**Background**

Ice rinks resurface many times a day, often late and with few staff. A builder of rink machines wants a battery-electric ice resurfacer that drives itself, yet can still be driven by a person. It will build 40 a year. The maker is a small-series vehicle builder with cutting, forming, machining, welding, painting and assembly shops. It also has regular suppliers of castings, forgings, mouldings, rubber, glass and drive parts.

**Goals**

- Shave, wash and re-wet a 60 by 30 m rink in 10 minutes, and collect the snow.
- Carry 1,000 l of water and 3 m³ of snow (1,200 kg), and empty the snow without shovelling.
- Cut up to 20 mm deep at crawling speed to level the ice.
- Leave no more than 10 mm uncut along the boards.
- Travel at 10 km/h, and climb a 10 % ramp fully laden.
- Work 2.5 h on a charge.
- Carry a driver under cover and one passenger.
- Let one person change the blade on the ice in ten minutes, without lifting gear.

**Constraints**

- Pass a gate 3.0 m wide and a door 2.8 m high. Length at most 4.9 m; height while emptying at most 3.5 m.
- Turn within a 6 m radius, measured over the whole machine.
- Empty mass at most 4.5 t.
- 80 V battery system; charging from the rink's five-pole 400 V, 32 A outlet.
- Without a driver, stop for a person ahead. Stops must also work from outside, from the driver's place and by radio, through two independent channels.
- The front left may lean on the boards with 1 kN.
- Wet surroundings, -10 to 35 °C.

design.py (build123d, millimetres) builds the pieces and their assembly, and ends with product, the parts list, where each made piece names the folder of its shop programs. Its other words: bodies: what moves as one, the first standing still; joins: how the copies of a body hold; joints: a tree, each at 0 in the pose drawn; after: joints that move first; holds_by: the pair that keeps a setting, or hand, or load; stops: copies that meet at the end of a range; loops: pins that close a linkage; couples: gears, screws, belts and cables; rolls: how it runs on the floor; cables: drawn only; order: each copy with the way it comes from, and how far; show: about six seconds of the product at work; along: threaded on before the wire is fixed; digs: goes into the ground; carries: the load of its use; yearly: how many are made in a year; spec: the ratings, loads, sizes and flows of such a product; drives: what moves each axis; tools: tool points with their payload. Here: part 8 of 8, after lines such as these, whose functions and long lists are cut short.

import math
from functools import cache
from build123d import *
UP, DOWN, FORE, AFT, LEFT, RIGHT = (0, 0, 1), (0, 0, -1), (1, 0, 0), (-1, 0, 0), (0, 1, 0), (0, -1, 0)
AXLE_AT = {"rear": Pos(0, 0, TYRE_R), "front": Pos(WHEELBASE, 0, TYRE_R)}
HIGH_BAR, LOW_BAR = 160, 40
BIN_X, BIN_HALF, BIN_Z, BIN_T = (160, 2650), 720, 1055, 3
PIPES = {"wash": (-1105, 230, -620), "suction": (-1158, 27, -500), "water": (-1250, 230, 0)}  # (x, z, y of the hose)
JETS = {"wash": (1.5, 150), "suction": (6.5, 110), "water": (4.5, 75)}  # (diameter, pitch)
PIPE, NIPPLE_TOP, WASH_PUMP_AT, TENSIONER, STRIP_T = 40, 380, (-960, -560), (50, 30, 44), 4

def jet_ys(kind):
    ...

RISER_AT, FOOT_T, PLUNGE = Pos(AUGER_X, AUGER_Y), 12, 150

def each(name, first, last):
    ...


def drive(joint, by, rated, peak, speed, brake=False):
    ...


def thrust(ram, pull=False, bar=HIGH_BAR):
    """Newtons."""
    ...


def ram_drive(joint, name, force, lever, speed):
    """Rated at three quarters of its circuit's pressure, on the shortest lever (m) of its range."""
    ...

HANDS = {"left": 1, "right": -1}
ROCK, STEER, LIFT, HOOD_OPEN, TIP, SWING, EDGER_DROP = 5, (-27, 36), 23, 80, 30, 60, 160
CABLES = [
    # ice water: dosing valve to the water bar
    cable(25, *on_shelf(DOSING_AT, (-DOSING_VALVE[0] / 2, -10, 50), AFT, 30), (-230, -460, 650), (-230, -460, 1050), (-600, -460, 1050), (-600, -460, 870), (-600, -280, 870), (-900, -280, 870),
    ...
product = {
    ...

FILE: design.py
    "drives": [
        *[drive(f"{axle} left wheel", [f"Traction stator-{k}", f"Traction rotor-{k}"], 900, 2700, 560, True) for k, axle in enumerate(AXLE_AT, 1)],  # 30 N m through 32:1, for both wheels
        ram_drive("steer", "Steering ram", thrust("steering", True), 0.072, 20),
        ram_drive("lift", "Lift ram", 2 * thrust("lift", True), 0.238, 7),
        ram_drive("bin tip", "Bin ram", 2 * thrust("bin"), 0.966, 3),
        ram_drive("hood", "Hood ram", 2 * thrust("hood", bar=LOW_BAR), 0.135, 10),
        ram_drive("brush swing", "Brush ram", thrust("brush", True, LOW_BAR), 0.058, 20),
        ram_drive("cab tilt", "Cab ram", thrust("cab", bar=LOW_BAR), 0.447, 3),
        drive("blade depth", ["Depth actuator barrel-1", "Depth actuator rod-1"], 6000 * 0.353, 6000 * 0.353, 1, True),  # 6 kN
        drive("plunger", ["Plunger barrel-1", "Plunger rod-1"], 2400, 3200, 100),  # bore 32 at 40 bar
        drive("cross auger", ["Cross auger stator-1", "Cross auger rotor-1"], 38, 95, 4350),
        drive("vertical auger", ["Vertical auger stator-1", "Vertical auger rotor-1"], 26, 65, 8700),
        drive("brush", ["Brush motor-1", "Brush shaft-1"], 80, 110, 1200),
        drive("edger slide", ["Edger column-1", "Edger slide-1"], 2000, 2000, 10, True),
        drive("edger disc", ["Edger stator-1", "Edger rotor-1"], 9, 24, 11100, True),
    ],
    "rolls": {"along": FORE, "wheels": [[f"{axle} {hand} wheel", f"Tyre-{2 * k + j + 1}"] for k, axle in enumerate(AXLE_AT) for j, hand in enumerate(HANDS)], "driven_by": "rear left wheel"},
    "tools": [{"on": "Bin liner-1", "at": [1300, 0, BIN_Z + 400], "payload_kg": 1200}],  # 3 cubic metres of snow
    "carries": [{"on": ["Driver seat-1"], "newtons": 1000}, {"on": ["Passenger seat-1"], "newtons": 1000}, {"on": ["Bin liner-1"], "newtons": 12000}, {"on": ["Left water tank-1", "Right water tank-1"], "newtons": 10000}],
    "digs": ["Blade-1", *each("Cutter", 1, 6)],
    "cables": CABLES,
    "order": [
        {"put": ["Left rail-1"]},
        {"put": ["Rear cross member-1"], "from": UP, "travel": 40},
        {"put": ["Tank cross member-1", "Tank cross member-2"], "from": UP, "travel": 40},
        {"put": ["Manifold cross member-1", *each("Cross member", 1, 4)], "from": UP, "travel": 40},
        {"put": ["Right rail-1"], "from": UP, "travel": 40},
        {"put": ["Rock cheek-1", "Rock cheek-2"], "from": UP, "travel": 40},
        {"put": [*each("Outrigger", 1, 4)], "from": UP, "travel": 40},
        {"put": ["Ram outrigger-1", "Ram outrigger-2"], "from": UP, "travel": 40},
        {"put": ["Rail cap-1", "Rail cap-2"], "from": UP, "travel": 40},
        {"put": [*each("Arm cheek", 1, 4)], "from": UP, "travel": 40},
        {"put": ["Link cheek-1", "Link cheek-2"], "from": UP, "travel": 60},
        {"put": ["Bumper hanger-1", "Bumper hanger-2"], "from": UP, "travel": 40},
        {"put": ["Hanger gusset-1", "Hanger gusset-2"], "from": DOWN, "travel": 40},
        {"put": ["Axle seat-1", "Axle seat-2"], "from": DOWN, "travel": 40},
        {"put": [*each("Battery seat", 1, 4)], "from": DOWN, "travel": 40},
        {"put": ["Valve shelf-1"], "from": UP, "travel": 40},
        {"put": ["Water shelf-1"], "from": UP, "travel": 40},
        {"put": ["Rear post-1", "Rear post-2"], "from": UP, "travel": 40},
        {"put": ["Hoop post-1", "Hoop post-2"], "from": UP, "travel": 40},
        {"put": ["Front post-1", "Front post-2"], "from": UP, "travel": 40},
        {"put": ["Rear beam-1"], "from": UP, "travel": 40},
        {"put": ["Hoop beam-1"], "from": UP, "travel": 40},
        {"put": ["Front beam-1"], "from": UP, "travel": 40},
        {"put": ["Tail pad-1", "Tail pad-2"], "from": UP, "travel": 40},
        {"put": ["Panel post-1", "Panel post-2"], "from": UP, "travel": 40},
        {"put": [*each("Lift lug", 1, 4)], "from": UP, "travel": 40},
        {"put": [*each("Bin cheek", 1, 4)], "from": UP, "travel": 40},
        {"put": [*each("Lug", 1, 4)], "from": UP, "travel": 40},
        {"put": ["Lower brush cheek-1"], "from": UP, "travel": 40},
        {"put": ["Upper brush cheek-1"], "from": UP, "travel": 40},
        {"put": ["Brush ram lug-1"], "from": UP, "travel": 40},
        {"put": ["Rear upright-1", "Rear upright-2"], "from": UP, "travel": 40},
        {"put": ["Front upright-1", "Front upright-2"], "from": UP, "travel": 40},
        {"put": ["Left side frame-1"], "from": LEFT, "travel": 40},
        {"put": ["Right side frame-1"], "from": RIGHT, "travel": 40},
        {"put": ["Axle buffer-1", "Axle buffer-2"], "from": DOWN, "travel": 40},
        {"put": [*each("Rest pad", 1, 6)], "from": UP, "travel": 40},
        {"put": [*each("Rivet nut M8", 1, 6)], "from": UP, "travel": 22},
        {"put": ["Rivet nut M8-7", "Rivet nut M8-8"], "from": UP, "travel": 22},
        {"put": [*each("Rivet nut M8", 9, 14)], "from": AFT, "travel": 22},
        {"put": ["Rivet nut M10-1", "Rivet nut M10-2", "Long rivet nut M10-1", "Long rivet nut M10-2"], "from": UP, "travel": 30},
        {"put": [*each("Long rivet nut M10", 3, 6)], "from": LEFT, "travel": 30},
        {"put": ["Earth stud-1"], "from": RIGHT, "travel": 11},
        {"put": ["Bin prop-1", "Hood prop-1", "Cab prop-1"], "from": LEFT, "travel": 40},
        {"put": [*each("Prop knob", 1, 3)], "from": LEFT, "travel": 53},
        {"put": ["Rear axle-1", "Differential-1", "Countershaft-1", "Input pinion-1", *each("Hub bearing", 1, 4), "Hub-1", "Hub-2"], "from": DOWN, "travel": 160},
        {"put": [*each("Bolt M12x35, thread lock", 1, 8)], "from": DOWN, "travel": 38},
        {"put": ["Traction stator-1", "Traction rotor-1"], "from": LEFT, "travel": 60},
        {"put": [*each("Bolt M10x30, thread lock", 1, 4)], "from": LEFT, "travel": 33},
        {"group": "front axle", "steps": [
            {"put": ["Front axle-1", "Differential-2", "Countershaft-2", "Input pinion-2", "Left knuckle-1", "Right knuckle-1", "Tie rod-1", *each("Hub bearing", 5, 8), "Hub-3", "Hub-4"]},
            {"put": ["Axle bush-1"], "from": FORE, "travel": 50},
            {"put": ["Axle bush-2"], "from": AFT, "travel": 50},
        ]},
        {"put": ["@front axle"], "from": DOWN, "travel": 160},
        {"put": ["Axle pin-1"], "path": [(-320, 0, 0), (0, 0, 600)]},
        {"put": ["Screw M8x25, thread lock-1", "Screw M8x25, thread lock-2"], "from": AFT, "travel": 28},
        {"put": ["Traction stator-2", "Traction rotor-2"], "from": LEFT, "travel": 60},
        {"put": [*each("Bolt M10x30, thread lock", 5, 8)], "from": LEFT, "travel": 33},
        {"put": ["Steering ram barrel-1", "Steering ram rod-1"], "path": [(-150, 0, 0), (0, 0, -30)]},
        {"put": ["Cylinder pin-1", "Cylinder pin-2"], "from": DOWN, "travel": 58},
        {"put": ["Clip-1", "Clip-2"], "from": AFT, "travel": 25},
        {"put": ["Rim-1", "Tyre-1"], "from": LEFT, "travel": 260},
        {"put": ["Rim-2", "Tyre-2"], "from": RIGHT, "travel": 260},
        {"put": ["Rim-3", "Tyre-3"], "from": LEFT, "travel": 260},
        {"put": ["Rim-4", "Tyre-4"], "from": RIGHT, "travel": 260},
        {"put": [*each("Bolt M16x25", 1, 6)], "from": LEFT, "travel": 28},
        {"put": [*each("Bolt M16x25", 7, 12)], "from": RIGHT, "travel": 28},
        {"put": [*each("Bolt M16x25", 13, 18)], "from": LEFT, "travel": 28},
        {"put": [*each("Bolt M16x25", 19, 24)], "from": RIGHT, "travel": 28},
        {"put": ["Hubcap-1"], "from": LEFT, "travel": 40},
        {"put": ["Hubcap-2"], "from": RIGHT, "travel": 40},
        {"put": ["Hubcap-3"], "from": LEFT, "travel": 40},
        {"put": ["Hubcap-4"], "from": RIGHT, "travel": 40},
        {"put": ["Cap knob-1"], "from": LEFT, "travel": 25},
        {"put": ["Cap knob-2"], "from": RIGHT, "travel": 25},
        {"put": ["Cap knob-3"], "from": LEFT, "travel": 25},
        {"put": ["Cap knob-4"], "from": RIGHT, "travel": 25},
        {"put": ["Battery-1"], "from": DOWN, "travel": 40},
        {"put": [*each("Bolt M12x25, thread lock", 1, 8)], "from": DOWN, "travel": 28},
        {"group": "oil tank", "steps": [
            {"put": ["Oil tank floor-1"]},
            {"put": ["Oil tank wall-1"], "from": UP, "travel": 40},
            {"put": ["Oil tank wall-2"], "from": UP, "travel": 330},
            {"put": ["Oil tank lid-1"], "from": UP, "travel": 40},
        ]},
        {"put": ["@oil tank"], "path": [(400, 0, 0), (0, 0, 30)]},
        {"put": [*each("Bolt M8x25, thread lock", 1, 4)], "from": UP, "travel": 28},
        {"put": ["Power unit-1"], "from": UP, "travel": 180},
        {"put": [*each("Bolt M10x25, thread lock", 1, 4)], "from": UP, "travel": 28},
        {"put": ["Return filter-1"], "from": UP, "travel": 17},
        {"put": ["Accumulator-1"], "from": UP, "travel": 17},
        {"put": ["Suction pipe-1"], "from": UP, "travel": 305},
        {"put": ["Plug-1"], "from": DOWN, "travel": 15},
        {"put": ["Charging valve-1"], "from": UP, "travel": 40},
        {"put": ["Screw M6x12, thread lock-1", "Screw M6x12, thread lock-2"], "from": UP, "travel": 15},
        {"group": "valve block", "steps": [
            {"put": ["Valve block-1"]},
            {"put": ["Relief valve-1"], "from": UP, "travel": 65},
            {"put": ["Reducing valve-1"], "from": UP, "travel": 65},
            {"put": [*each("Solenoid valve", 1, 6)], "from": UP, "travel": 65},
            {"put": ["Lowering valve-1", "Lowering valve-2"], "from": UP, "travel": 65},
            {"put": ["Plug-2"], "from": RIGHT, "travel": 17},
            {"put": ["Plug-3", "Plug-4"], "from": FORE, "travel": 17},
            {"put": [*each("Plug", 5, 7)], "from": AFT, "travel": 17},
            {"put": ["Expander plug-1", "Expander plug-3", "Expander plug-5", "Expander plug-7", "Expander plug-9"], "from": RIGHT, "travel": 13},
            {"put": ["Expander plug-2", "Expander plug-4", "Expander plug-6", "Expander plug-8", "Expander plug-10"], "from": LEFT, "travel": 13},
        ]},
        {"put": ["@valve block"], "from": UP, "travel": 40},
        {"put": ["Bolt M10x100, thread lock-1", "Bolt M10x100, thread lock-2"], "from": UP, "travel": 103},
        {"put": ["Dosing valve-1"], "from": UP, "travel": 40},
        {"put": ["Wash valve-1"], "from": UP, "travel": 40},
        {"put": ["Water pump-1"], "from": UP, "travel": 40},
        {"put": [*each("Screw M6x12, thread lock", 3, 8)], "from": UP, "travel": 15},
        {"group": "electrics", "steps": [
            {"put": ["Electrics panel-1"]},
            {"put": ["Traction inverter-1", "Traction inverter-2"], "from": AFT, "travel": 40},
            {"put": [*each("Auxiliary inverter", 1, 4)], "from": AFT, "travel": 40},
            {"put": ["Converter-1"], "from": AFT, "travel": 40},
            {"put": ["Contactor box-1"], "from": AFT, "travel": 40},
            {"put": ["Charger-1"], "from": AFT, "travel": 40},
            {"put": ["Controller-1"], "from": AFT, "travel": 40},
            {"put": ["Navigation computer-1"], "from": AFT, "travel": 40},
            {"put": ["Sounder-1"], "from": AFT, "travel": 40},
            {"put": [*each("Board pillar", 1, 6)], "from": AFT, "travel": 10},
            {"put": ["Relay board-1"], "from": AFT, "travel": 40},
            {"put": [*each("Screw M3x6, nylon patch", 1, 6)], "from": AFT, "travel": 9},
            {"put": ["Relay cover-1"], "from": AFT, "travel": 40},
            {"put": [*each("Screw M6x12, thread lock", 9, 40)], "from": AFT, "travel": 15},
            {"put": ["Radio stop receiver-1"], "from": AFT, "travel": 40},
            {"put": ["Screw M6x12, thread lock-41", "Screw M6x12, thread lock-42"], "from": AFT, "travel": 15},
        ]},
        {"put": ["@electrics"], "from": UP, "travel": 40},
        {"put": [*each("Bolt M8x25, thread lock", 5, 7)], "from": AFT, "travel": 28},
        {"put": ["Bolt M8x25, thread lock-8"], "path": [(-28, 0, 0), (0, 0, -30), (-130, 0, 0)]},
        {"put": ["Bolt M8x25, thread lock-9", "Bolt M8x25, thread lock-10"], "from": AFT, "travel": 28},
        {"group": "brush arm", "steps": [
            {"put": ["Brush lever-1"]},
            {"put": ["Pivot boss-1"], "from": (0, 0.1392, 0.9903), "travel": 62},
            {"put": ["Brush arm-1"], "from": DOWN, "travel": 40},
            {"put": ["Brush plate-1"], "from": DOWN, "travel": 40},
            {"put": ["Pivot bush-1"], "from": (0, 0.1392, 0.9903), "travel": 65},
            {"put": ["Brush motor-1", "Brush shaft-1"], "from": (0, 0.1392, 0.9903), "travel": 100},
            {"put": ["Bolt M10x25, thread lock-5", "Bolt M10x25, thread lock-6"], "from": (0, 0.1392, 0.9903), "travel": 28},
            {"put": ["Brush-1"], "from": (0, -0.1392, -0.9903), "travel": 70},
            {"put": ["Spring pin-1"], "from": (-0.2588, -0.9565, 0.1344), "travel": 55},
        ]},
        {"put": ["@brush arm"], "path": [(0, 79.22, -11.13), (0, 0, -250)]},
        {"put": ["Pivot pin-1"], "from": (0, 0.1392, 0.9903), "travel": 125},
        {"put": ["Lock nut M20-1"], "from": (0, -0.1392, -0.9903), "travel": 31},
        {"put": ["Brush ram barrel-1", "Brush ram rod-1"], "from": UP, "travel": 50},
        {"put": ["Cylinder pin-3", "Cylinder pin-4"], "from": (0, 0.1392, 0.9903), "travel": 58},
        {"put": ["Clip-3", "Clip-4"], "from": AFT, "travel": 25},
        {"put": ["Edger column-1", "Edger slide-1"], "from": DOWN, "travel": 390},
        {"put": [*each("Bolt M10x30, thread lock", 9, 12)], "from": LEFT, "travel": 33},
        {"group": "edger", "steps": [
            {"put": ["Edger deck-1"]},
            {"put": ["Edger guard-1"], "from": DOWN, "travel": 40},
            {"put": ["Edger shield-1"], "from": UP, "travel": 40},
            {"put": ["Edger skirt-1"], "from": DOWN, "travel": 40},
            {"put": ["Edger stator-1", "Edger rotor-1"], "from": UP, "travel": 60},
            {"put": [*each("Bolt M10x25, thread lock", 7, 10)], "from": UP, "travel": 28},
            {"group": "edger disc", "steps": [
                {"put": ["Edger disc-1"]},
                {"put": ["Edger hub-1"], "from": DOWN, "travel": 105},
                {"put": [*each("Cutter", 1, 6)], "from": DOWN, "travel": 16},
            ]},
            {"put": ["@edger disc"], "from": DOWN, "travel": 120},
            {"put": ["Spring pin-2"], "from": LEFT, "travel": 240},
            {"put": [*each("Board roller", 1, 3)], "path": [(0, 0, -12), (0, 50, 0)]},
        ]},
        {"put": ["@edger"], "from": DOWN, "travel": 40},
        {"put": ["Bolt M10x25, thread lock-11", "Bolt M10x25, thread lock-12"], "from": UP, "travel": 28},
        {"put": ["Bin ram barrel-1", "Bin ram rod-1"], "from": UP, "travel": 60},
        {"put": ["Bin ram barrel-2", "Bin ram rod-2"], "from": UP, "travel": 60},
        {"put": ["Cylinder pin-5"], "path": [(0, -58, 0), (-30, 0, 0), (0, 0, 710)]},
        {"put": ["Cylinder pin-6"], "path": [(0, 58, 0), (-30, 0, 0), (0, 0, 710)]},
        {"put": ["Clip-5", "Clip-6"], "from": AFT, "travel": 25},
        {"put": ["Tank cradle-1"], "from": UP, "travel": 810},
        {"put": ["Tank cradle-2"], "from": UP, "travel": 810},
        {"group": "left tank", "steps": [
            {"put": ["Left water tank-1"]},
            {"put": ["Tank boss-1"], "from": DOWN, "travel": 40},
            {"put": ["Tank boss-2"], "from": UP, "travel": 40},
        ]},
        {"put": ["@left tank"], "from": UP, "travel": 170},
        {"group": "right tank", "steps": [
            {"put": ["Right water tank-1"]},
            {"put": ["Tank boss-3"], "from": DOWN, "travel": 40},
            {"put": ["Tank boss-4", "Tank boss-5"], "from": UP, "travel": 40},
            {"put": ["Level sensor-1"], "from": UP, "travel": 390},
        ]},
        {"put": ["@right tank"], "from": UP, "travel": 170},
        {"put": ["Hose tail-1", "Hose tail-2"], "path": [(0, 0, -17), (-130, 0, 0), (0, 0, -450)]},
        {"put": ["Rivet nut M6-1", "Rivet nut M6-2"], "path": [(-140, 0, 0), (0, 0, -450)]},
        {"put": ["Water manifold-1"], "path": [(-140, 0, 0), (0, 0, -450)]},
        {"put": ["Screw M6x20, thread lock-1", "Screw M6x20, thread lock-2"], "path": [(-140, 0, 0), (0, 0, -450)]},
        {"put": ["Breather-1", "Breather-2"], "from": UP, "travel": 23},
        {"put": ["Tank strap-1", "Tank strap-2"], "from": UP, "travel": 410},
        {"put": [*each("Bolt M8x25, thread lock", 11, 14)], "from": UP, "travel": 28},
        {"group": "bin", "steps": [
            {"put": ["Bin floor-1"]},
            {"put": ["Bin runner-1", "Bin runner-2"], "from": DOWN, "travel": 40},
            {"put": [*each("Bin rib", 1, 6)], "from": DOWN, "travel": 40},
            {"put": [*each("Outer bin rib", 1, 12)], "from": DOWN, "travel": 40},
            {"put": ["Bin eye-1", "Bin eye-2"], "from": DOWN, "travel": 40},
            {"put": ["Pivot boss-2"], "from": LEFT, "travel": 62},
            {"put": ["Pivot boss-3"], "from": RIGHT, "travel": 62},
            {"put": ["Bin back-1"], "from": UP, "travel": 40},
            {"put": ["Bin side-1", "Bin side-2"], "from": UP, "travel": 40},
            {"put": ["Bin sill-1"], "from": FORE, "travel": 200},
            {"put": ["Bin side rail-1", "Bin side rail-2"], "from": UP, "travel": 40},
            {"put": ["Left top rail-1"], "from": UP, "travel": 40},
            {"put": ["Right top rail-1"], "from": UP, "travel": 40},
            {"put": ["Bin brow-1"], "from": UP, "travel": 40},
            {"put": [*each("Hood hinge lug", 1, 4)], "from": UP, "travel": 40},
            {"put": [*each("Lug", 5, 8)], "from": DOWN, "travel": 40},
            {"put": ["Lug-9"], "from": LEFT, "travel": 40},
            {"put": ["Lug-10"], "from": AFT, "travel": 40},
            {"put": ["Lug-11", "Lug-12"], "from": RIGHT, "travel": 40},
            {"put": ["Pivot bush-2"], "from": LEFT, "travel": 65},
            {"put": ["Pivot bush-3"], "from": RIGHT, "travel": 65},
            {"put": [*each("Long rivet nut M8", 1, 8)], "from": UP, "travel": 33},
            {"put": [*each("Rivet nut M8", 15, 32)], "from": (0.0523, 0, 0.9986), "travel": 22},
            {"put": ["Bin liner-1"], "path": [(0, 0, 80), (2500, 0, 0)]},
            {"put": [*each("Wide washer", 1, 8)], "from": UP, "travel": 10},
            {"put": [*each("Screw M8x25, thread lock", 3, 10)], "from": UP, "travel": 28},
            {"put": ["Hood ram barrel-1", "Hood ram rod-1"], "from": (0.975, 0, 0.2221), "travel": 60},
            {"put": ["Hood ram barrel-2", "Hood ram rod-2"], "from": (0.975, 0, 0.2221), "travel": 60},
            {"put": ["Cylinder pin-7"], "from": LEFT, "travel": 58},
            {"put": ["Cylinder pin-8"], "from": RIGHT, "travel": 58},
            {"put": ["Clip-7", "Clip-8"], "from": AFT, "travel": 25},
        ]},
        {"put": ["@bin"], "from": UP, "travel": 90},
        {"put": ["Pivot pin-2"], "from": LEFT, "travel": 125},
        {"put": ["Pivot pin-3"], "from": RIGHT, "travel": 125},
        {"put": ["Lock nut M20-2"], "from": RIGHT, "travel": 31},
        {"put": ["Lock nut M20-3"], "from": LEFT, "travel": 31},
        {"put": ["Cylinder pin-9"], "from": LEFT, "travel": 58},
        {"put": ["Cylinder pin-10"], "from": RIGHT, "travel": 58},
        {"put": ["Clip-9"], "from": AFT, "travel": 25},
        {"put": ["Clip-10"], "path": [(-25, 0, 0), (0, 0, -30), (80, 0, 0)]},
        {"group": "auger casing", "steps": [
            {"put": ["Auger casing-1"]},
            {"put": ["Upper collar-1"], "from": DOWN, "travel": 780},
            {"put": ["Lower collar-1"], "from": DOWN, "travel": 460},
            {"put": ["Casing foot-1"], "from": DOWN, "travel": 40},
            {"put": ["Casing flange-1"], "from": UP, "travel": 40},
            {"put": ["Spout strip-1"], "from": FORE, "travel": 50},
            {"put": ["Spout strip-2"], "from": FORE, "travel": 80},
            {"put": ["Spout side-1"], "from": LEFT, "travel": 50},
            {"put": ["Spout side-2"], "from": RIGHT, "travel": 50},
            {"put": ["Wash outlet-1"], "from": UP, "travel": 120},
            {"put": ["Flange bearing-1", "Bearing ring-1"], "from": DOWN, "travel": 40},
            {"put": ["Bolt M12x25, thread lock-9", "Bolt M12x25, thread lock-10"], "from": DOWN, "travel": 28},
            {"put": ["Plunger barrel-1", "Plunger rod-1"], "path": [(0, 0, 250), (0, 30, 0)]},
            {"put": ["Bolt M8x25, thread lock-15", "Bolt M8x25, thread lock-16"], "from": UP, "travel": 28},
            {"put": ["Plunger shoe-1"], "from": DOWN, "travel": 40},
        ]},
        {"put": ["@auger casing"], "from": AFT, "travel": 70},
        {"put": ["Bolt M10x30, thread lock-13"], "path": [(0, 0, 33), (0, 60, 0), (-30, 0, 0)]},
        {"put": ["Bolt M10x30, thread lock-14"], "path": [(0, 0, 33), (0, -60, 0), (-30, 0, 0)]},
        {"put": ["Bolt M10x30, thread lock-15"], "path": [(0, 0, 33), (0, 30, 0), (0, 0, 30)]},

        {"put": ["Bolt M10x30, thread lock-16"], "path": [(0, 0, 33), (0, -30, 0), (0, 0, 30)]},
        {"group": "vertical auger", "steps": [
            {"put": ["Riser core-1"]},
            {"put": ["Riser flight-1"], "from": DOWN, "travel": 1300},
            {"put": ["Thrower-1"], "from": FORE, "travel": 40},
            {"put": ["Thrower-2"], "from": AFT, "travel": 40},
            {"put": ["Balance weight-1", "Balance weight-2"], "from": RIGHT, "travel": 70},
            {"put": ["Riser foot-1"], "from": DOWN, "travel": 40},
            {"put": ["Riser coupling-1"], "from": UP, "travel": 40},
            {"put": ["Vertical auger stator-1", "Vertical auger rotor-1"], "from": UP, "travel": 60},
            {"put": ["Spring pin-3"], "from": LEFT, "travel": 55},
        ]},
        {"put": ["@vertical auger"], "from": UP, "travel": 1690},
        {"put": [*each("Bolt M10x25, thread lock", 13, 16)], "from": UP, "travel": 28},
        {"put": ["Set screw, thread lock-1"], "from": LEFT, "travel": 10},
        {"group": "conditioner", "steps": [
            {"put": ["Housing-1"]},
            {"put": ["Backbone-1"], "from": UP, "travel": 40},
            {"put": [*each("Arm hitch", 1, 4)], "from": UP, "travel": 40},
            {"put": ["Link hitch-1", "Link hitch-2"], "from": UP, "travel": 40},
            {"put": ["Actuator lug-1", "Actuator lug-2"], "from": UP, "travel": 40},
            {"put": [*each("Trough rib", 1, 3)], "from": DOWN, "travel": 270},
            {"put": ["Auger trough-1"], "from": DOWN, "travel": 220},
            {"put": ["Left end plate-1"], "from": UP, "travel": 40},
            {"put": ["Step rib-1"], "from": UP, "travel": 50},
            {"put": ["Step rib-2"], "from": UP, "travel": 50},
            {"put": ["Step rib-3"], "from": UP, "travel": 50},
            {"put": ["Wash bar-1"], "from": DOWN, "travel": 190},
            {"put": ["Suction bar-1"], "from": DOWN, "travel": 40},
            {"put": ["Water bar-1"], "from": UP, "travel": 40},
            {"put": ["Spray hood-1"], "from": UP, "travel": 90},
            {"put": ["Towel bar-1"], "from": DOWN, "travel": 40},
            {"put": ["Short nipple-1"], "from": UP, "travel": 100},
            {"put": ["Short nipple-2"], "from": UP, "travel": 80},
            {"put": ["Long nipple-1"], "from": UP, "travel": 300},
            {"put": ["Right end plate-1"], "from": UP, "travel": 40},
            {"put": [*each("Cover post", 1, 3)], "from": UP, "travel": 40},
            {"group": "cross auger", "steps": [
                {"put": ["Cross auger tube-1"]},
                {"put": ["Paddle-1"], "from": (0.7071, 0, -0.7071), "travel": 40},
                {"put": ["Paddle-2"], "from": (-0.7071, 0, -0.7071), "travel": 40},
                {"put": ["Paddle-3"], "from": (-0.7071, 0, 0.7071), "travel": 40},
                {"put": ["Paddle-4"], "from": (0.7071, 0, 0.7071), "travel": 40},
                {"put": ["Left flight-1"], "from": LEFT, "travel": 1210},
                {"put": ["Left stub-1"], "from": LEFT, "travel": 40},
                {"put": ["Right flight-1"], "from": RIGHT, "travel": 810},
                {"put": ["Right stub-1"], "from": RIGHT, "travel": 40},
                {"put": ["Flange bearing-2", "Bearing ring-2"], "from": LEFT, "travel": 50},
                {"put": ["Flange bearing-3", "Bearing ring-3"], "from": RIGHT, "travel": 100},
                {"put": ["Set screw, thread lock-2"], "from": DOWN, "travel": 10},
                {"put": ["Set screw, thread lock-3"], "from": UP, "travel": 10},
            ]},
            {"put": ["@cross auger"], "from": DOWN, "travel": 210},
            {"put": ["Bolt M12x40-1", "Bolt M12x40-2"], "from": LEFT, "travel": 43},
            {"put": ["Bolt M12x40-3", "Bolt M12x40-4"], "from": RIGHT, "travel": 43},
            {"put": ["Lock nut M12-1", "Lock nut M12-2"], "from": RIGHT, "travel": 19},
            {"put": ["Lock nut M12-3", "Lock nut M12-4"], "from": LEFT, "travel": 19},
            {"put": ["Levelling slide-1", "Levelling slide-2"], "from": DOWN, "travel": 330},
            {"put": ["Levelling screw-1", "Levelling screw-2"], "from": UP, "travel": 38},
            {"put": ["Bolt M10x20, nylon patch-1", "Bolt M10x20, nylon patch-2"], "from": LEFT, "travel": 23},
            {"put": ["Bolt M10x20, nylon patch-3", "Bolt M10x20, nylon patch-4"], "from": RIGHT, "travel": 23},
            {"group": "blade beam", "steps": [
                {"put": ["Blade bed-1"]},
                {"put": ["Blade heel-1"], "from": UP, "travel": 110},
                {"put": ["Blade stop-1"], "from": UP, "travel": 110},
                {"put": ["Beam tube-1"], "from": DOWN, "travel": 130},
                {"put": ["Beam end-1", "Beam end-2"], "from": DOWN, "travel": 140},
                {"put": ["Depth lever-1", "Depth lever-2"], "from": UP, "travel": 70},
                {"put": ["Blade-1"], "from": (0.6018, 0, 0.7986), "travel": 80},
                {"group": "blade clamp", "steps": [
                    {"put": ["Blade clamp-1"]},
                    {"put": ["Snow lip-1"], "from": UP, "travel": 40},
                ]},
                {"put": ["@blade clamp"], "from": (0.6018, 0, 0.7986), "travel": 110},
                {"put": [*each("Clamp cylinder", 1, 7)], "from": (-0.6018, 0, -0.7986), "travel": 29},
            ]},
            {"put": ["@blade beam"], "from": DOWN, "travel": 400},
            {"put": ["Shoulder screw-1"], "from": LEFT, "travel": 33},
            {"put": ["Shoulder screw-2"], "from": RIGHT, "travel": 33},
            {"put": ["Cross auger stator-1", "Cross auger rotor-1"], "from": LEFT, "travel": 60},
            {"put": ["Bolt M10x25, thread lock-17", "Bolt M10x25, thread lock-18"], "from": LEFT, "travel": 28},
            {"put": ["Bolt M10x25, thread lock-19"], "from": LEFT, "travel": 28},
            {"put": ["Bolt M10x25, thread lock-20"], "path": [(0, 28, 0), (30, 0, 0), (0, 0, 30)]},
            {"put": ["Motor sprocket-1"], "from": RIGHT, "travel": 50},
            {"put": ["Spring pin-4"], "from": DOWN, "travel": 55},
            {"put": ["Auger sprocket-1"], "from": RIGHT, "travel": 50},
            {"put": ["Spring pin-5"], "from": DOWN, "travel": 55},
            {"put": ["Chain-1"], "from": RIGHT, "travel": 40},
            {"put": ["Chain tensioner-1"], "from": RIGHT, "travel": 50},
            {"put": ["Screw M6x12, thread lock-43", "Screw M6x12, thread lock-44"], "from": RIGHT, "travel": 15},
            {"put": ["Left runner-1"], "from": LEFT, "travel": 40},
            {"put": ["Right runner-1"], "from": RIGHT, "travel": 40},
            {"put": [*each("Screw M8x25, thread lock", 11, 14)], "from": LEFT, "travel": 28},
            {"put": [*each("Screw M8x25, thread lock", 15, 18)], "from": RIGHT, "travel": 28},
            {"group": "chain cover", "steps": [
                {"put": ["Chain cover-1"]},
                {"put": ["Chain cover rim-1"], "from": UP, "travel": 40},
            ]},
            {"put": ["@chain cover"], "from": RIGHT, "travel": 84},
            {"put": [*each("Screw M8x20, nylon patch", 1, 3)], "from": RIGHT, "travel": 23},
            {"put": [*each("Rivet nut M8", 33, 38)], "from": AFT, "travel": 22},
            {"put": ["Rivet nut M6-5", "Rivet nut M6-6"], "from": UP, "travel": 17},
            {"put": ["Squeegee-1"], "from": DOWN, "travel": 40},
            {"put": ["Clamp strip-1"], "from": DOWN, "travel": 40},
            {"put": [*each("Screw M8x25, thread lock", 19, 24)], "from": AFT, "travel": 28},
            {"put": ["Towel-1"], "from": AFT, "travel": 40},
            {"put": ["Clamp strip-2"], "from": AFT, "travel": 40},
            {"put": [*each("Screw M8x20, nylon patch", 4, 9)], "from": AFT, "travel": 23},
            {"put": ["Wash pump-1"], "from": UP, "travel": 40},
            {"put": ["Screw M6x20, thread lock-5", "Screw M6x20, thread lock-6"], "from": UP, "travel": 23},
            {"put": ["Rivet nut M6-3", "Rivet nut M6-4"], "from": UP, "travel": 17},
            {"put": ["Blade valve-1"], "from": UP, "travel": 40},
            {"put": ["Screw M6x20, thread lock-3", "Screw M6x20, thread lock-4"], "from": UP, "travel": 23},
            {"put": ["Depth actuator barrel-1", "Depth actuator rod-1"], "from": UP, "travel": 70},
            {"put": ["Cylinder pin-11", "Cylinder pin-12"], "from": LEFT, "travel": 58},
            {"put": ["Clip-11", "Clip-12"], "from": AFT, "travel": 25},
        ]},
        {"put": ["@conditioner"], "from": AFT, "travel": 60},
        {"group": "left lift arm", "steps": [
            {"put": ["Lift arm-1"]},
            {"put": ["Pivot boss-4", "Pivot boss-5"], "from": RIGHT, "travel": 62},
            {"put": ["Lug-13", "Lug-14"], "from": UP, "travel": 70},
            {"put": ["Pivot bush-4", "Pivot bush-5"], "from": RIGHT, "travel": 65},
        ]},
        {"put": ["@left lift arm"], "from": AFT, "travel": 40},
        {"group": "right lift arm", "steps": [
            {"put": ["Lift arm-2"]},
            {"put": ["Pivot boss-6", "Pivot boss-7"], "from": RIGHT, "travel": 62},
            {"put": ["Lug-15", "Lug-16"], "from": UP, "travel": 70},
            {"put": ["Pivot bush-6", "Pivot bush-7"], "from": RIGHT, "travel": 65},
        ]},
        {"put": ["@right lift arm"], "from": AFT, "travel": 40},
        {"put": ["Pivot pin-4"], "from": LEFT, "travel": 125},
        {"put": ["Pivot pin-5"], "from": RIGHT, "travel": 125},
        {"put": ["Pivot pin-6"], "from": LEFT, "travel": 125},
        {"put": ["Pivot pin-7"], "from": RIGHT, "travel": 125},
        {"put": ["Lock nut M20-4"], "from": RIGHT, "travel": 31},
        {"put": ["Lock nut M20-5"], "from": LEFT, "travel": 31},
        {"put": ["Lock nut M20-6"], "from": RIGHT, "travel": 31},
        {"put": ["Lock nut M20-7"], "from": LEFT, "travel": 31},
        {"group": "top link", "steps": [
            {"put": ["Top link-1"]},
            {"put": ["Pivot boss-8", "Pivot boss-9"], "from": LEFT, "travel": 62},
            {"put": ["Pivot bush-8", "Pivot bush-9"], "from": LEFT, "travel": 65},
        ]},
        {"put": ["@top link"], "from": UP, "travel": 40},
        {"put": ["Pivot pin-8", "Pivot pin-9"], "from": LEFT, "travel": 125},
        {"put": ["Lock nut M20-8", "Lock nut M20-9"], "from": RIGHT, "travel": 31},
        {"put": ["Lift ram barrel-1", "Lift ram rod-1"], "from": AFT, "travel": 530},
        {"put": ["Lift ram barrel-2", "Lift ram rod-2"], "from": AFT, "travel": 530},
        {"put": ["Cylinder pin-13"], "from": LEFT, "travel": 58},
        {"put": ["Cylinder pin-14"], "from": RIGHT, "travel": 58},
        {"put": ["Cylinder pin-15"], "from": LEFT, "travel": 58},
        {"put": ["Cylinder pin-16"], "from": RIGHT, "travel": 58},
        {"put": [*each("Clip", 13, 16)], "from": AFT, "travel": 25},
        {"group": "tail", "steps": [
            {"put": ["Tail end beam-1"]},
            {"put": ["Tail beam-1", "Tail beam-2"], "from": UP, "travel": 40},
            {"put": ["Tail flange-1", "Tail flange-2"], "from": UP, "travel": 40},
            {"put": [*each("Tail hinge lug", 1, 4)], "from": UP, "travel": 40},
            {"put": ["Alloy lug-1", "Alloy lug-2"], "from": UP, "travel": 40},
            {"put": ["Driver skirt-1"], "from": UP, "travel": 40},
            {"put": ["Passenger bench-1"], "from": UP, "travel": 40},
            {"put": ["Partition-1"], "from": UP, "travel": 40},
            {"put": ["Passenger step-1"], "from": UP, "travel": 100},
            {"put": ["Bay wall-1"], "from": UP, "travel": 40},
            {"put": ["Back wall-1"], "from": UP, "travel": 40},
            {"put": ["Guard back-1"], "from": UP, "travel": 40},
            {"put": ["Skirt-1"], "from": DOWN, "travel": 40},
            {"put": ["Bay lid-1"], "from": UP, "travel": 40},
            {"put": ["Rim post-1"], "from": UP, "travel": 40},
            {"put": ["Rim corner-1"], "from": UP, "travel": 40},
            {"put": ["Rim rail-1"], "from": UP, "travel": 60},
            {"put": ["Handrail-1"], "from": UP, "travel": 40},
        ]},
        {"put": ["@tail"], "from": AFT, "travel": 260},
        {"put": [*each("Bolt M12x35, thread lock", 9, 16)], "from": AFT, "travel": 38},
        {"put": [*each("Rivet nut M8", 39, 42)], "from": UP, "travel": 22},
        {"put": ["Long rivet nut M8-9", "Long rivet nut M8-10"], "from": AFT, "travel": 33},
        {"put": [*each("Rivet nut M6", 7, 12)], "from": AFT, "travel": 17},
        {"put": ["Rivet nut M12-1", "Rivet nut M12-2"], "from": AFT, "travel": 25},
        {"put": ["Grommet 24-1"], "from": FORE, "travel": 12},
        {"put": ["Grommet 24-2"], "from": FORE, "travel": 12},
        {"put": ["Grommet 24-3"], "path": [(12, 0, 0), (0, 0, 160), (0, 30, 0)]},
        {"put": ["Bay door-1"], "from": AFT, "travel": 60},
        {"put": [*each("Screw M6x20, thread lock", 7, 12)], "from": AFT, "travel": 23},
        {"group": "auger cover", "steps": [
            {"put": ["Auger cover side-1"]},
            {"put": ["Auger cover-1"], "from": UP, "travel": 40},
            {"put": [*each("Rivet nut M6", 13, 15)], "from": RIGHT, "travel": 17},
        ]},
        {"put": ["@auger cover"], "from": UP, "travel": 230},
        {"put": [*each("Screw M6x20, thread lock", 13, 15)], "from": RIGHT, "travel": 23},
        {"group": "mast", "steps": [
            {"put": ["Mast foot-1"]},
            {"put": ["Beacon mast-1"], "from": AFT, "travel": 40},
            {"put": ["Beacon-1"], "from": UP, "travel": 40},
            {"put": ["Set screw, thread lock-4"], "from": AFT, "travel": 10},
        ]},
        {"put": ["@mast"], "from": AFT, "travel": 40},
        {"put": ["Screw M8x25, thread lock-25", "Screw M8x25, thread lock-26"], "from": AFT, "travel": 28},
        {"put": ["Tail lamp-1", "Tail lamp-2"], "from": AFT, "travel": 27},
        {"put": ["Rivet nut M6-16", "Rivet nut M6-17"], "from": AFT, "travel": 17},
        {"put": ["Hand pump-1"], "from": AFT, "travel": 40},
        {"put": ["Screw M6x20, thread lock-16", "Screw M6x20, thread lock-17"], "from": AFT, "travel": 23},
        {"put": ["Stop button-1", "Stop button-2"], "from": AFT, "travel": 23},
        {"put": ["Ring nut-1"], "from": FORE, "travel": 19},
        {"put": ["Ring nut-2"], "from": FORE, "travel": 19},
        {"put": ["Passenger seat-1"], "path": [(15, 0, 0), (0, 0, 30)]},
        {"put": ["Screw M8x25, thread lock-27"], "path": [(0, 0, 28), (0, 60, 0), (0, 0, 30)]},
        {"put": ["Screw M8x25, thread lock-28"], "path": [(0, 0, 28), (60, 0, 0), (0, -120, 0)]},
        {"put": ["Screw M8x25, thread lock-29"], "path": [(0, 0, 28), (0, 60, 0), (0, 0, 30)]},
        {"put": ["Screw M8x25, thread lock-30"], "path": [(0, 0, 28), (-240, 0, 0), (0, -30, 0)]},
        {"put": ["Guard panel-1"], "from": RIGHT, "travel": 40},
        {"put": [*each("Panel screw", 1, 4)], "from": RIGHT, "travel": 13},
        {"put": ["Guard inset-1"], "from": RIGHT, "travel": 40},
        {"put": ["Rest pad-7"], "from": UP, "travel": 40},
        {"put": ["Cab ram barrel-1", "Cab ram rod-1"], "from": UP, "travel": 60},
        {"put": ["Cylinder pin-17"], "from": LEFT, "travel": 58},
        {"put": ["Clip-17"], "from": AFT, "travel": 25},
        {"group": "cab", "steps": [
            {"put": ["Cab sill-1"]},
            {"put": ["Lower front pillar-1"], "from": (0.2256, 0, 0.9742), "travel": 60},
            {"put": ["Upper front pillar-1"], "from": (-0.5508, 0, 0.8346), "travel": 40},
            {"put": ["Front roof rail-1"], "from": (-0.9986, 0, 0.053), "travel": 40},
            {"put": ["Rear roof rail-1"], "from": (-0.9981, 0, -0.0621), "travel": 40},
            {"put": ["Rear pillar-1"], "from": AFT, "travel": 50},
            {"put": [*each("Cab cross tube", 1, 8)], "from": UP, "travel": 40},
            {"put": ["Floor bearer-1"], "from": LEFT, "travel": 580},
            {"put": ["Floor bearer-2"], "from": LEFT, "travel": 280},
            {"put": ["Cab sill-2"], "from": LEFT, "travel": 40},
            {"put": ["Lower front pillar-2"], "from": LEFT, "travel": 50},
            {"put": ["Upper front pillar-2"], "from": LEFT, "travel": 50},
            {"put": ["Front roof rail-2"], "from": LEFT, "travel": 50},
            {"put": ["Rear roof rail-2"], "from": LEFT, "travel": 50},
            {"put": ["Hinge pillar-1"], "from": LEFT, "travel": 50},
            {"put": ["Cab floor-1"], "from": AFT, "travel": 40},
            {"put": ["Cab step-1"], "from": LEFT, "travel": 150},
            {"put": ["Driver bench-1"], "from": UP, "travel": 40},
            {"put": ["Bench rib-1"], "from": LEFT, "travel": 230},
            {"put": ["Bench rib-2"], "from": RIGHT, "travel": 230},
            {"put": ["Cab eye-1", "Cab eye-2"], "from": UP, "travel": 40},
            {"put": ["Dash-1"], "from": AFT, "travel": 40},
            {"put": ["Bulkhead-1"], "from": DOWN, "travel": 1140},
            {"put": ["Cab side-1"], "from": UP, "travel": 40},
            {"put": ["Cab back-1"], "from": UP, "travel": 40},
            {"put": ["Cab roof-1"], "from": UP, "travel": 40},
            {"put": [*each("Rivet nut M8", 43, 46)], "from": (-0.8529, 0, 0.5221), "travel": 22},
            {"put": [*each("Rivet nut M8", 47, 50)], "from": UP, "travel": 22},
            {"put": [*each("Rivet nut M6", 18, 27)], "from": (-0.8529, 0, 0.5221), "travel": 17},
            {"put": [*each("Rivet nut M6", 28, 31)], "from": UP, "travel": 17},
            {"put": [*each("Rivet nut M6", 32, 35)], "from": AFT, "travel": 17},
            {"put": ["Grommet 60-1"], "from": (0.9742, 0, -0.2256), "travel": 12},
            {"put": ["Steering unit-1", "Steering wheel-1"], "path": [(-127.93, 0, 78.32), (0, 640, 0)]},
            {"put": ["Screw M8x25, thread lock-31", "Screw M8x25, thread lock-32"], "from": (-0.8529, 0, 0.5221), "travel": 28},
            {"put": ["Screw M8x25, thread lock-33"], "from": (-0.8529, 0, 0.5221), "travel": 28},
            {"put": ["Screw M8x25, thread lock-34"], "from": (-0.8529, 0, 0.5221), "travel": 320},
            {"put": ["Display-1"], "from": AFT, "travel": 140},
            {"put": ["Display-2"], "from": LEFT, "travel": 290},
            {"put": ["Joystick-1"], "from": AFT, "travel": 150},
            {"put": ["Screw M6x20, thread lock-18", "Screw M6x20, thread lock-19"], "from": (-0.8529, 0, 0.5221), "travel": 23},
            {"put": ["Screw M6x20, thread lock-20", "Screw M6x20, thread lock-21"], "from": (-0.8529, 0, 0.5221), "travel": 23},
            {"put": ["Screw M6x20, thread lock-22", "Screw M6x20, thread lock-23"], "from": (-0.8529, 0, 0.5221), "travel": 23},
            {"put": ["Screw M6x20, thread lock-24", "Screw M6x20, thread lock-25"], "from": (-0.8529, 0, 0.5221), "travel": 23},
            {"put": ["Screw M6x20, thread lock-26"], "from": (-0.8529, 0, 0.5221), "travel": 23},
            {"put": ["Screw M6x20, thread lock-27"], "from": (-0.8529, 0, 0.5221), "travel": 23},
            {"put": ["Stop button-3"], "from": (-0.8529, 0, 0.5221), "travel": 23},
            {"put": ["Key switch-1"], "from": (-0.8529, 0, 0.5221), "travel": 23},
            {"put": ["Ring nut-3", "Ring nut-4"], "from": (0.8529, 0, -0.5221), "travel": 19},
            {"put": ["Drive pedal-1"], "from": LEFT, "travel": 570},
            {"put": ["Brake pedal-1"], "from": LEFT, "travel": 420},
            {"put": [*each("Screw M6x20, thread lock", 28, 31)], "from": UP, "travel": 23},
            {"put": ["Driver seat-1"], "path": [(40, 0, 0), (0, 30, 0)]},
            {"put": ["Screw M8x25, thread lock-35"], "from": UP, "travel": 28},
            {"put": ["Screw M8x25, thread lock-36"], "path": [(0, 0, 28), (-400, 0, 0), (0, 460, 0)]},
            {"put": ["Screw M8x25, thread lock-37"], "from": UP, "travel": 28},
            {"put": ["Screw M8x25, thread lock-38"], "path": [(0, 0, 28), (-30, 0, 0), (0, 460, 0)]},
            {"put": ["Windscreen-1"], "from": (0.8346, 0, 0.5508), "travel": 370},
            {"put": ["Side pane-1"], "from": RIGHT, "travel": 40},
            {"put": ["Back pane-1"], "from": AFT, "travel": 40},
        ]},
        {"put": ["@cab"], "from": UP, "travel": 790},
        {"put": ["Cylinder pin-18", "Cylinder pin-19"], "from": LEFT, "travel": 58},
        {"put": ["Clip-18", "Clip-19"], "from": AFT, "travel": 25},
        {"put": ["Cylinder pin-20"], "from": LEFT, "travel": 58},
        {"put": ["Clip-20"], "path": [(-25, 0, 0), (0, 0, -60), (0, 280, 0)]},
        {"group": "door", "steps": [
            {"put": ["Door frame-1"]},
            {"put": ["Door pane-1"], "from": LEFT, "travel": 40},
            {"put": ["Door seal-1"], "from": RIGHT, "travel": 40},
            {"put": ["Latch body-1", "Latch handle-1"], "from": LEFT, "travel": 65},
            {"put": ["Panel nut-1"], "from": RIGHT, "travel": 19},
            {"put": ["Latch cam-1"], "from": RIGHT, "travel": 40},
            {"put": ["Panel screw-5"], "from": RIGHT, "travel": 13},
        ]},
        {"put": ["@door"], "path": [(-25, 0, 0), (0, 140, 0)]},
        {"put": ["Hinge fixed leaf-1", "Hinge moving leaf-1"], "from": AFT, "travel": 40},
        {"put": ["Hinge fixed leaf-2", "Hinge moving leaf-2"], "from": AFT, "travel": 40},
        {"put": [*each("Screw M6x20, thread lock", 32, 35)], "from": AFT, "travel": 23},
        {"put": [*each("Screw M6x12, thread lock", 45, 48)], "from": LEFT, "travel": 15},
        {"group": "bumper", "steps": [
            {"put": ["Bumper-1"]},
            {"put": ["Bumper strut-1", "Bumper strut-2"], "from": UP, "travel": 100},
            {"put": ["Bumper flange-1", "Bumper flange-2"], "from": UP, "travel": 130},
            {"put": ["Bumper stay-1", "Bumper stay-2"], "from": UP, "travel": 90},
            {"put": ["Bumper tie-1"], "from": UP, "travel": 90},
            {"put": ["Bumper rib-1", "Bumper rib-2"], "from": FORE, "travel": 40},
            {"put": ["Scanner plate-1"], "from": AFT, "travel": 40},
            {"put": ["Roller lug-1", "Roller lug-2"], "from": UP, "travel": 40},
            {"put": ["Pivot boss-10", "Pivot boss-11"], "from": UP, "travel": 62},
            {"put": ["Pivot bush-10"], "from": UP, "travel": 65},
            {"put": ["Guide roller-1"], "from": DOWN, "travel": 40},
            {"put": ["Pivot pin-10"], "from": DOWN, "travel": 125},
            {"put": ["Lock nut M20-10"], "from": UP, "travel": 31},
            {"put": ["Safety scanner-1"], "from": DOWN, "travel": 60},
            {"put": ["Screw M6x12, thread lock-49", "Screw M6x12, thread lock-50"], "from": DOWN, "travel": 15},
        ]},
        {"put": ["@bumper"], "from": FORE, "travel": 60},
        {"put": ["Bolt M12x25, thread lock-11"], "path": [(28, 0, 0), (0, 0, 30), (0, 30, 0)]},
        {"put": [*each("Bolt M12x25, thread lock", 12, 16)], "from": FORE, "travel": 28},
        {"put": ["Bolt M12x25, thread lock-17"], "path": [(28, 0, 0), (0, 0, 30), (0, 30, 0)]},
        {"put": ["Bolt M12x25, thread lock-18"], "from": FORE, "travel": 28},
        {"group": "hood", "steps": [
            {"put": ["Hood tube-1"]},
            {"put": ["Hood arm-1", "Hood arm-2"], "from": UP, "travel": 40},
            {"put": [*each("Hood ram lug", 1, 4)], "from": DOWN, "travel": 40},
            {"put": ["Hood side rib-1", "Hood side rib-2"], "from": UP, "travel": 40},
            {"put": ["Lower hood bar-1"], "from": UP, "travel": 1210},
            {"put": ["Upper hood bar-1"], "from": UP, "travel": 510},
            {"put": ["Hood centre rib-1"], "from": UP, "travel": 850},
            {"put": ["Chin rib-1", "Chin rib-2"], "from": UP, "travel": 40},
            {"put": ["Grille back-1"], "from": LEFT, "travel": 600},
            {"put": ["Lower nose rib-1", "Lower nose rib-2"], "from": UP, "travel": 40},
            {"put": ["Lower corner rib-1", "Lower corner rib-2"], "from": UP, "travel": 1000},
            {"put": ["Upper nose rib-1", "Upper nose rib-2"], "from": UP, "travel": 40},
            {"put": ["Upper corner rib-1", "Upper corner rib-2"], "from": UP, "travel": 300},
            {"put": ["Gate stay-1", "Gate stay-2"], "from": AFT, "travel": 60},
            {"put": ["Bin gate-1"], "from": AFT, "travel": 460},
            {"put": ["Gate seal-1"], "from": AFT, "travel": 460},
            {"put": ["Left corner-1"], "from": (0.5113, 0.8509, 0.1207), "travel": 610},
            {"put": ["Right corner-1"], "from": (0.5113, -0.8509, 0.1207), "travel": 610},
            {"put": ["Nose panel-1"], "from": (0.9659, 0, 0.2588), "travel": 350},
            {"put": ["Chin panel-1"], "from": FORE, "travel": 70},
            {"put": ["Grille-1"], "from": FORE, "travel": 40},
            {"put": [*each("Screw M6x12, thread lock", 51, 54)], "from": FORE, "travel": 15},
            {"put": ["Head lamp-1", "Head lamp-2"], "from": (0.9877, 0.1564, 0), "travel": 23},
            {"put": ["Head lamp-3", "Head lamp-4"], "from": (0.9877, -0.1564, 0), "travel": 23},
            {"put": ["Marker lamp-1"], "from": (0.9877, 0.1564, 0), "travel": 23},
            {"put": ["Marker lamp-2"], "from": (0.9877, -0.1564, 0), "travel": 23},
            {"put": [*each("Panel nut", 2, 4)], "from": (-0.9877, -0.1564, 0), "travel": 19},
            {"put": [*each("Panel nut", 5, 7)], "from": (-0.9877, 0.1564, 0), "travel": 19},
            {"put": ["Light strip-1"], "from": (0.9638, 0.156, 0.2161), "travel": 210},
            {"put": ["Light strip-2"], "from": (0.9638, -0.156, 0.2161), "travel": 210},
            {"put": ["Distance sensor-1", "Distance sensor-2"], "from": FORE, "travel": 27},
        ]},
        {"put": ["@hood"], "from": FORE, "travel": 430},
        {"put": ["Cylinder pin-21"], "from": LEFT, "travel": 58},
        {"put": ["Cylinder pin-22"], "from": RIGHT, "travel": 58},
        {"put": ["Clip-21", "Clip-22"], "from": AFT, "travel": 25},
        {"put": ["Cylinder pin-23"], "path": [(0, -58, 0), (30, 0, 0), (0, 0, 390)]},
        {"put": ["Cylinder pin-24"], "path": [(0, 58, 0), (30, 0, 0), (0, 0, 390)]},
        {"put": ["Clip-23"], "from": AFT, "travel": 25},
        {"put": ["Clip-24"], "from": AFT, "travel": 25},
        {"put": ["Hood top-1"], "from": (0.1908, 0, 0.9816), "travel": 190},
        {"put": ["Rear roof panel-1"], "from": (0.0523, 0, 0.9986), "travel": 40},
        {"put": ["Front roof panel-1"], "from": (0.0523, 0, 0.9986), "travel": 130},
        {"group": "middle roof", "steps": [
            {"put": ["Middle roof panel-1"]},
            {"put": ["Antenna-1"], "from": (0.0523, 0, 0.9986), "travel": 40},
        ]},
        {"put": ["@middle roof"], "from": UP, "travel": 90},
        {"put": [*each("Screw M8x20, nylon patch", 10, 23)], "from": (0.0523, 0, 0.9986), "travel": 23},
        {"put": ["Left mirror-1"], "from": UP, "travel": 100},
        {"put": ["Right mirror-1"], "from": UP, "travel": 100},
        {"put": [*each("Screw M8x30, nylon patch", 1, 4)], "from": (0.0523, 0, 0.9986), "travel": 33},
        {"put": ["Filler-1"], "from": LEFT, "travel": 23},
        {"put": ["Side lamp-1"], "from": LEFT, "travel": 23},
        {"put": ["Charging socket-1"], "from": LEFT, "travel": 23},
        {"put": ["Panel nut-8", "Panel nut-9"], "from": RIGHT, "travel": 19},
        {"put": ["Panel nut-10"], "path": [(0, -19, 0), (-100, 0, 0), (0, 220, 0)]},
        {"put": [*each("High panel mount", 1, 20)], "from": LEFT, "travel": 21},
        {"put": [*each("High panel mount", 21, 39)], "from": RIGHT, "travel": 21},
        {"put": [*each("Low panel mount", 1, 6)], "from": LEFT, "travel": 21},
        {"put": [*each("Low panel mount", 7, 14)], "from": RIGHT, "travel": 21},
        {"put": [*each("Lock nut M8", 8, 11)], "from": RIGHT, "travel": 15},
        {"put": ["Lock nut M8-1"], "path": [(0, -15, 0), (0, 0, 160), (0, 80, 0)]},
        {"put": ["Lock nut M8-2", "Lock nut M8-12"], "from": RIGHT, "travel": 15},
        {"put": ["Lock nut M8-13"], "path": [(0, -15, 0), (0, 0, 160), (0, 80, 0)]},
        {"put": ["Lock nut M8-3", *each("Lock nut M8", 5, 7), "Lock nut M8-14", "Lock nut M8-15"], "from": RIGHT, "travel": 15},
        {"put": ["Lock nut M8-16"], "path": [(0, -15, 0), (-240, 0, 0), (0, 0, 30)]},
        {"put": ["Lock nut M8-17"], "from": RIGHT, "travel": 15},
        {"put": ["Lock nut M8-18"], "path": [(0, -15, 0), (0, 0, -100), (0, 80, 0)]},
        {"put": [*each("Lock nut M8", 19, 23)], "from": RIGHT, "travel": 15},
        {"put": ["Lock nut M8-24"], "path": [(0, -15, 0), (-60, 0, 0), (0, 220, 0)]},
        {"put": ["Lock nut M8-25", "Lock nut M8-26"], "from": RIGHT, "travel": 15},
        {"put": [*each("Lock nut M8", 34, 37)], "from": LEFT, "travel": 15},
        {"put": ["Lock nut M8-27"], "path": [(0, 15, 0), (0, 0, 160), (0, -80, 0)]},
        {"put": ["Lock nut M8-28", "Lock nut M8-38"], "from": LEFT, "travel": 15},
        {"put": ["Lock nut M8-39"], "path": [(0, 15, 0), (0, 0, 160), (0, -80, 0)]},
        {"put": ["Lock nut M8-29", *each("Lock nut M8", 31, 33), "Lock nut M8-40", "Lock nut M8-41"], "from": LEFT, "travel": 15},
        {"put": ["Lock nut M8-42"], "path": [(0, 15, 0), (-240, 0, 0), (0, 0, 30)]},
        {"put": ["Lock nut M8-43"], "from": LEFT, "travel": 15},
        {"put": ["Lock nut M8-44"], "path": [(0, 15, 0), (0, 0, -100), (0, -80, 0)]},
        {"put": ["Lock nut M8-45", "Lock nut M8-46"], "path": [(0, 15, 0), (0, 0, -500)]},
        {"put": [*each("Lock nut M8", 47, 49)], "from": LEFT, "travel": 15},
        {"put": [*each("Lock nut M8", 50, 53)], "from": LEFT, "travel": 15},
        {"put": ["Lock nut M8-4"], "from": RIGHT, "travel": 15},
        {"put": ["Lock nut M8-30"], "from": LEFT, "travel": 15},
        {"put": ["Left upper front panel-1"], "from": LEFT, "travel": 210},
        {"put": ["Left upper middle panel-1"], "from": LEFT, "travel": 70},
        {"put": ["Left upper rear panel-1"], "from": LEFT, "travel": 210},
        {"put": ["Left front band panel-1"], "from": LEFT, "travel": 40},
        {"put": ["Left rear band panel-1"], "from": LEFT, "travel": 170},
        {"put": ["Left fender panel-1"], "from": LEFT, "travel": 90},
        {"put": ["Left waist panel-1"], "from": LEFT, "travel": 50},
        {"put": ["Left sill panel-1"], "from": LEFT, "travel": 100},
        {"put": ["Left quarter panel-1"], "from": LEFT, "travel": 160},
        {"put": ["Right upper front panel-1"], "from": RIGHT, "travel": 210},
        {"put": ["Right upper middle panel-1"], "from": RIGHT, "travel": 70},
        {"put": ["Right upper rear panel-1"], "from": RIGHT, "travel": 70},
        {"put": ["Right front band panel-1"], "from": RIGHT, "travel": 40},
        {"put": ["Right rear band panel-1"], "from": RIGHT, "travel": 40},
        {"put": ["Right fender panel-1"], "from": RIGHT, "travel": 90},
        {"put": ["Right waist panel-1"], "from": RIGHT, "travel": 50},
        {"put": ["Right sill panel-1"], "from": RIGHT, "travel": 100},
        {"put": ["Right quarter panel-1"], "from": RIGHT, "travel": 60},
        {"put": ["Pillar panel-1"], "from": RIGHT, "travel": 400},
        {"put": ["Pillar cap-1"], "from": RIGHT, "travel": 120},
        {"put": ["Sill flap-1"], "from": LEFT, "travel": 40},
        {"put": [*each("Panel screw", 6, 16), *each("Panel screw", 29, 35)], "from": LEFT, "travel": 13},
        {"put": [*each("Panel screw", 17, 28), *each("Panel screw", 36, 42)], "from": RIGHT, "travel": 13},
        {"put": ["Swan neck foot-1", "Swan neck-1"], "path": [(0, 20, 0), (0, 0, 60), (0, -150, 0)]},
        {"put": ["Swan neck foot-2", "Swan neck-2"], "path": [(0, 20, 0), (0, 0, 60), (0, -150, 0)]},
        {"group": "hatch", "steps": [
            {"put": ["Hatch-1"]},
            {"put": ["Knob-1"], "from": RIGHT, "travel": 19},
            {"put": ["Lock nut M8-54"], "from": LEFT, "travel": 15},
        ]},
        {"put": ["@hatch"], "from": RIGHT, "travel": 80},
    ],
    "show": [
        {"light": True, "move": {"bin tip": 0, "hood": 0, "lift": 0, "float": 0, "steer": 0, "cab tilt": 0, "axle rock": 0, "brush swing": SWING, "edger slide": EDGER_DROP, "blade depth": 1}, "seconds": 0.8},
        {"move": {"rear left wheel": 200, "cross auger": 1440, "vertical auger": -2880, "brush": -1080, "edger disc": -2880, "plunger": PLUNGE, "steer": 25, "steering wheel": 250}, "seconds": 2, "steady": True},
        {"move": {"lift": LIFT, "brush swing": 0, "edger slide": 0, "blade depth": 0, "plunger": 0, "steer": 0, "steering wheel": 0, "hood": HOOD_OPEN, "bin tip": 1}, "seconds": 1.4},
        {"move": {"bin tip": TIP}, "seconds": 1.2},
        {"move": {"bin tip": 1}, "seconds": 0.8},
        {"move": {"bin tip": 0, "hood": 0, "lift": 0}, "seconds": 0.8},
    ],
    "spec": {
        "grams": 3_800_000,
        "size": [4400, 2420, 2525],
        "volts": 80,
        "watts": 31000,
        "run_hours": 2.5,
        "use": "vehicle, wet",
        "celsius": [-10, 35],
        "flows": [{"of": "water", "in": [x, y, NIPPLE_TOP - 5], "out": [x, jet_ys(kind)[0], z - PIPE / 2 + 1], "bore": JETS[kind][0]} for kind, (x, z, y) in PIPES.items()],
    },
}
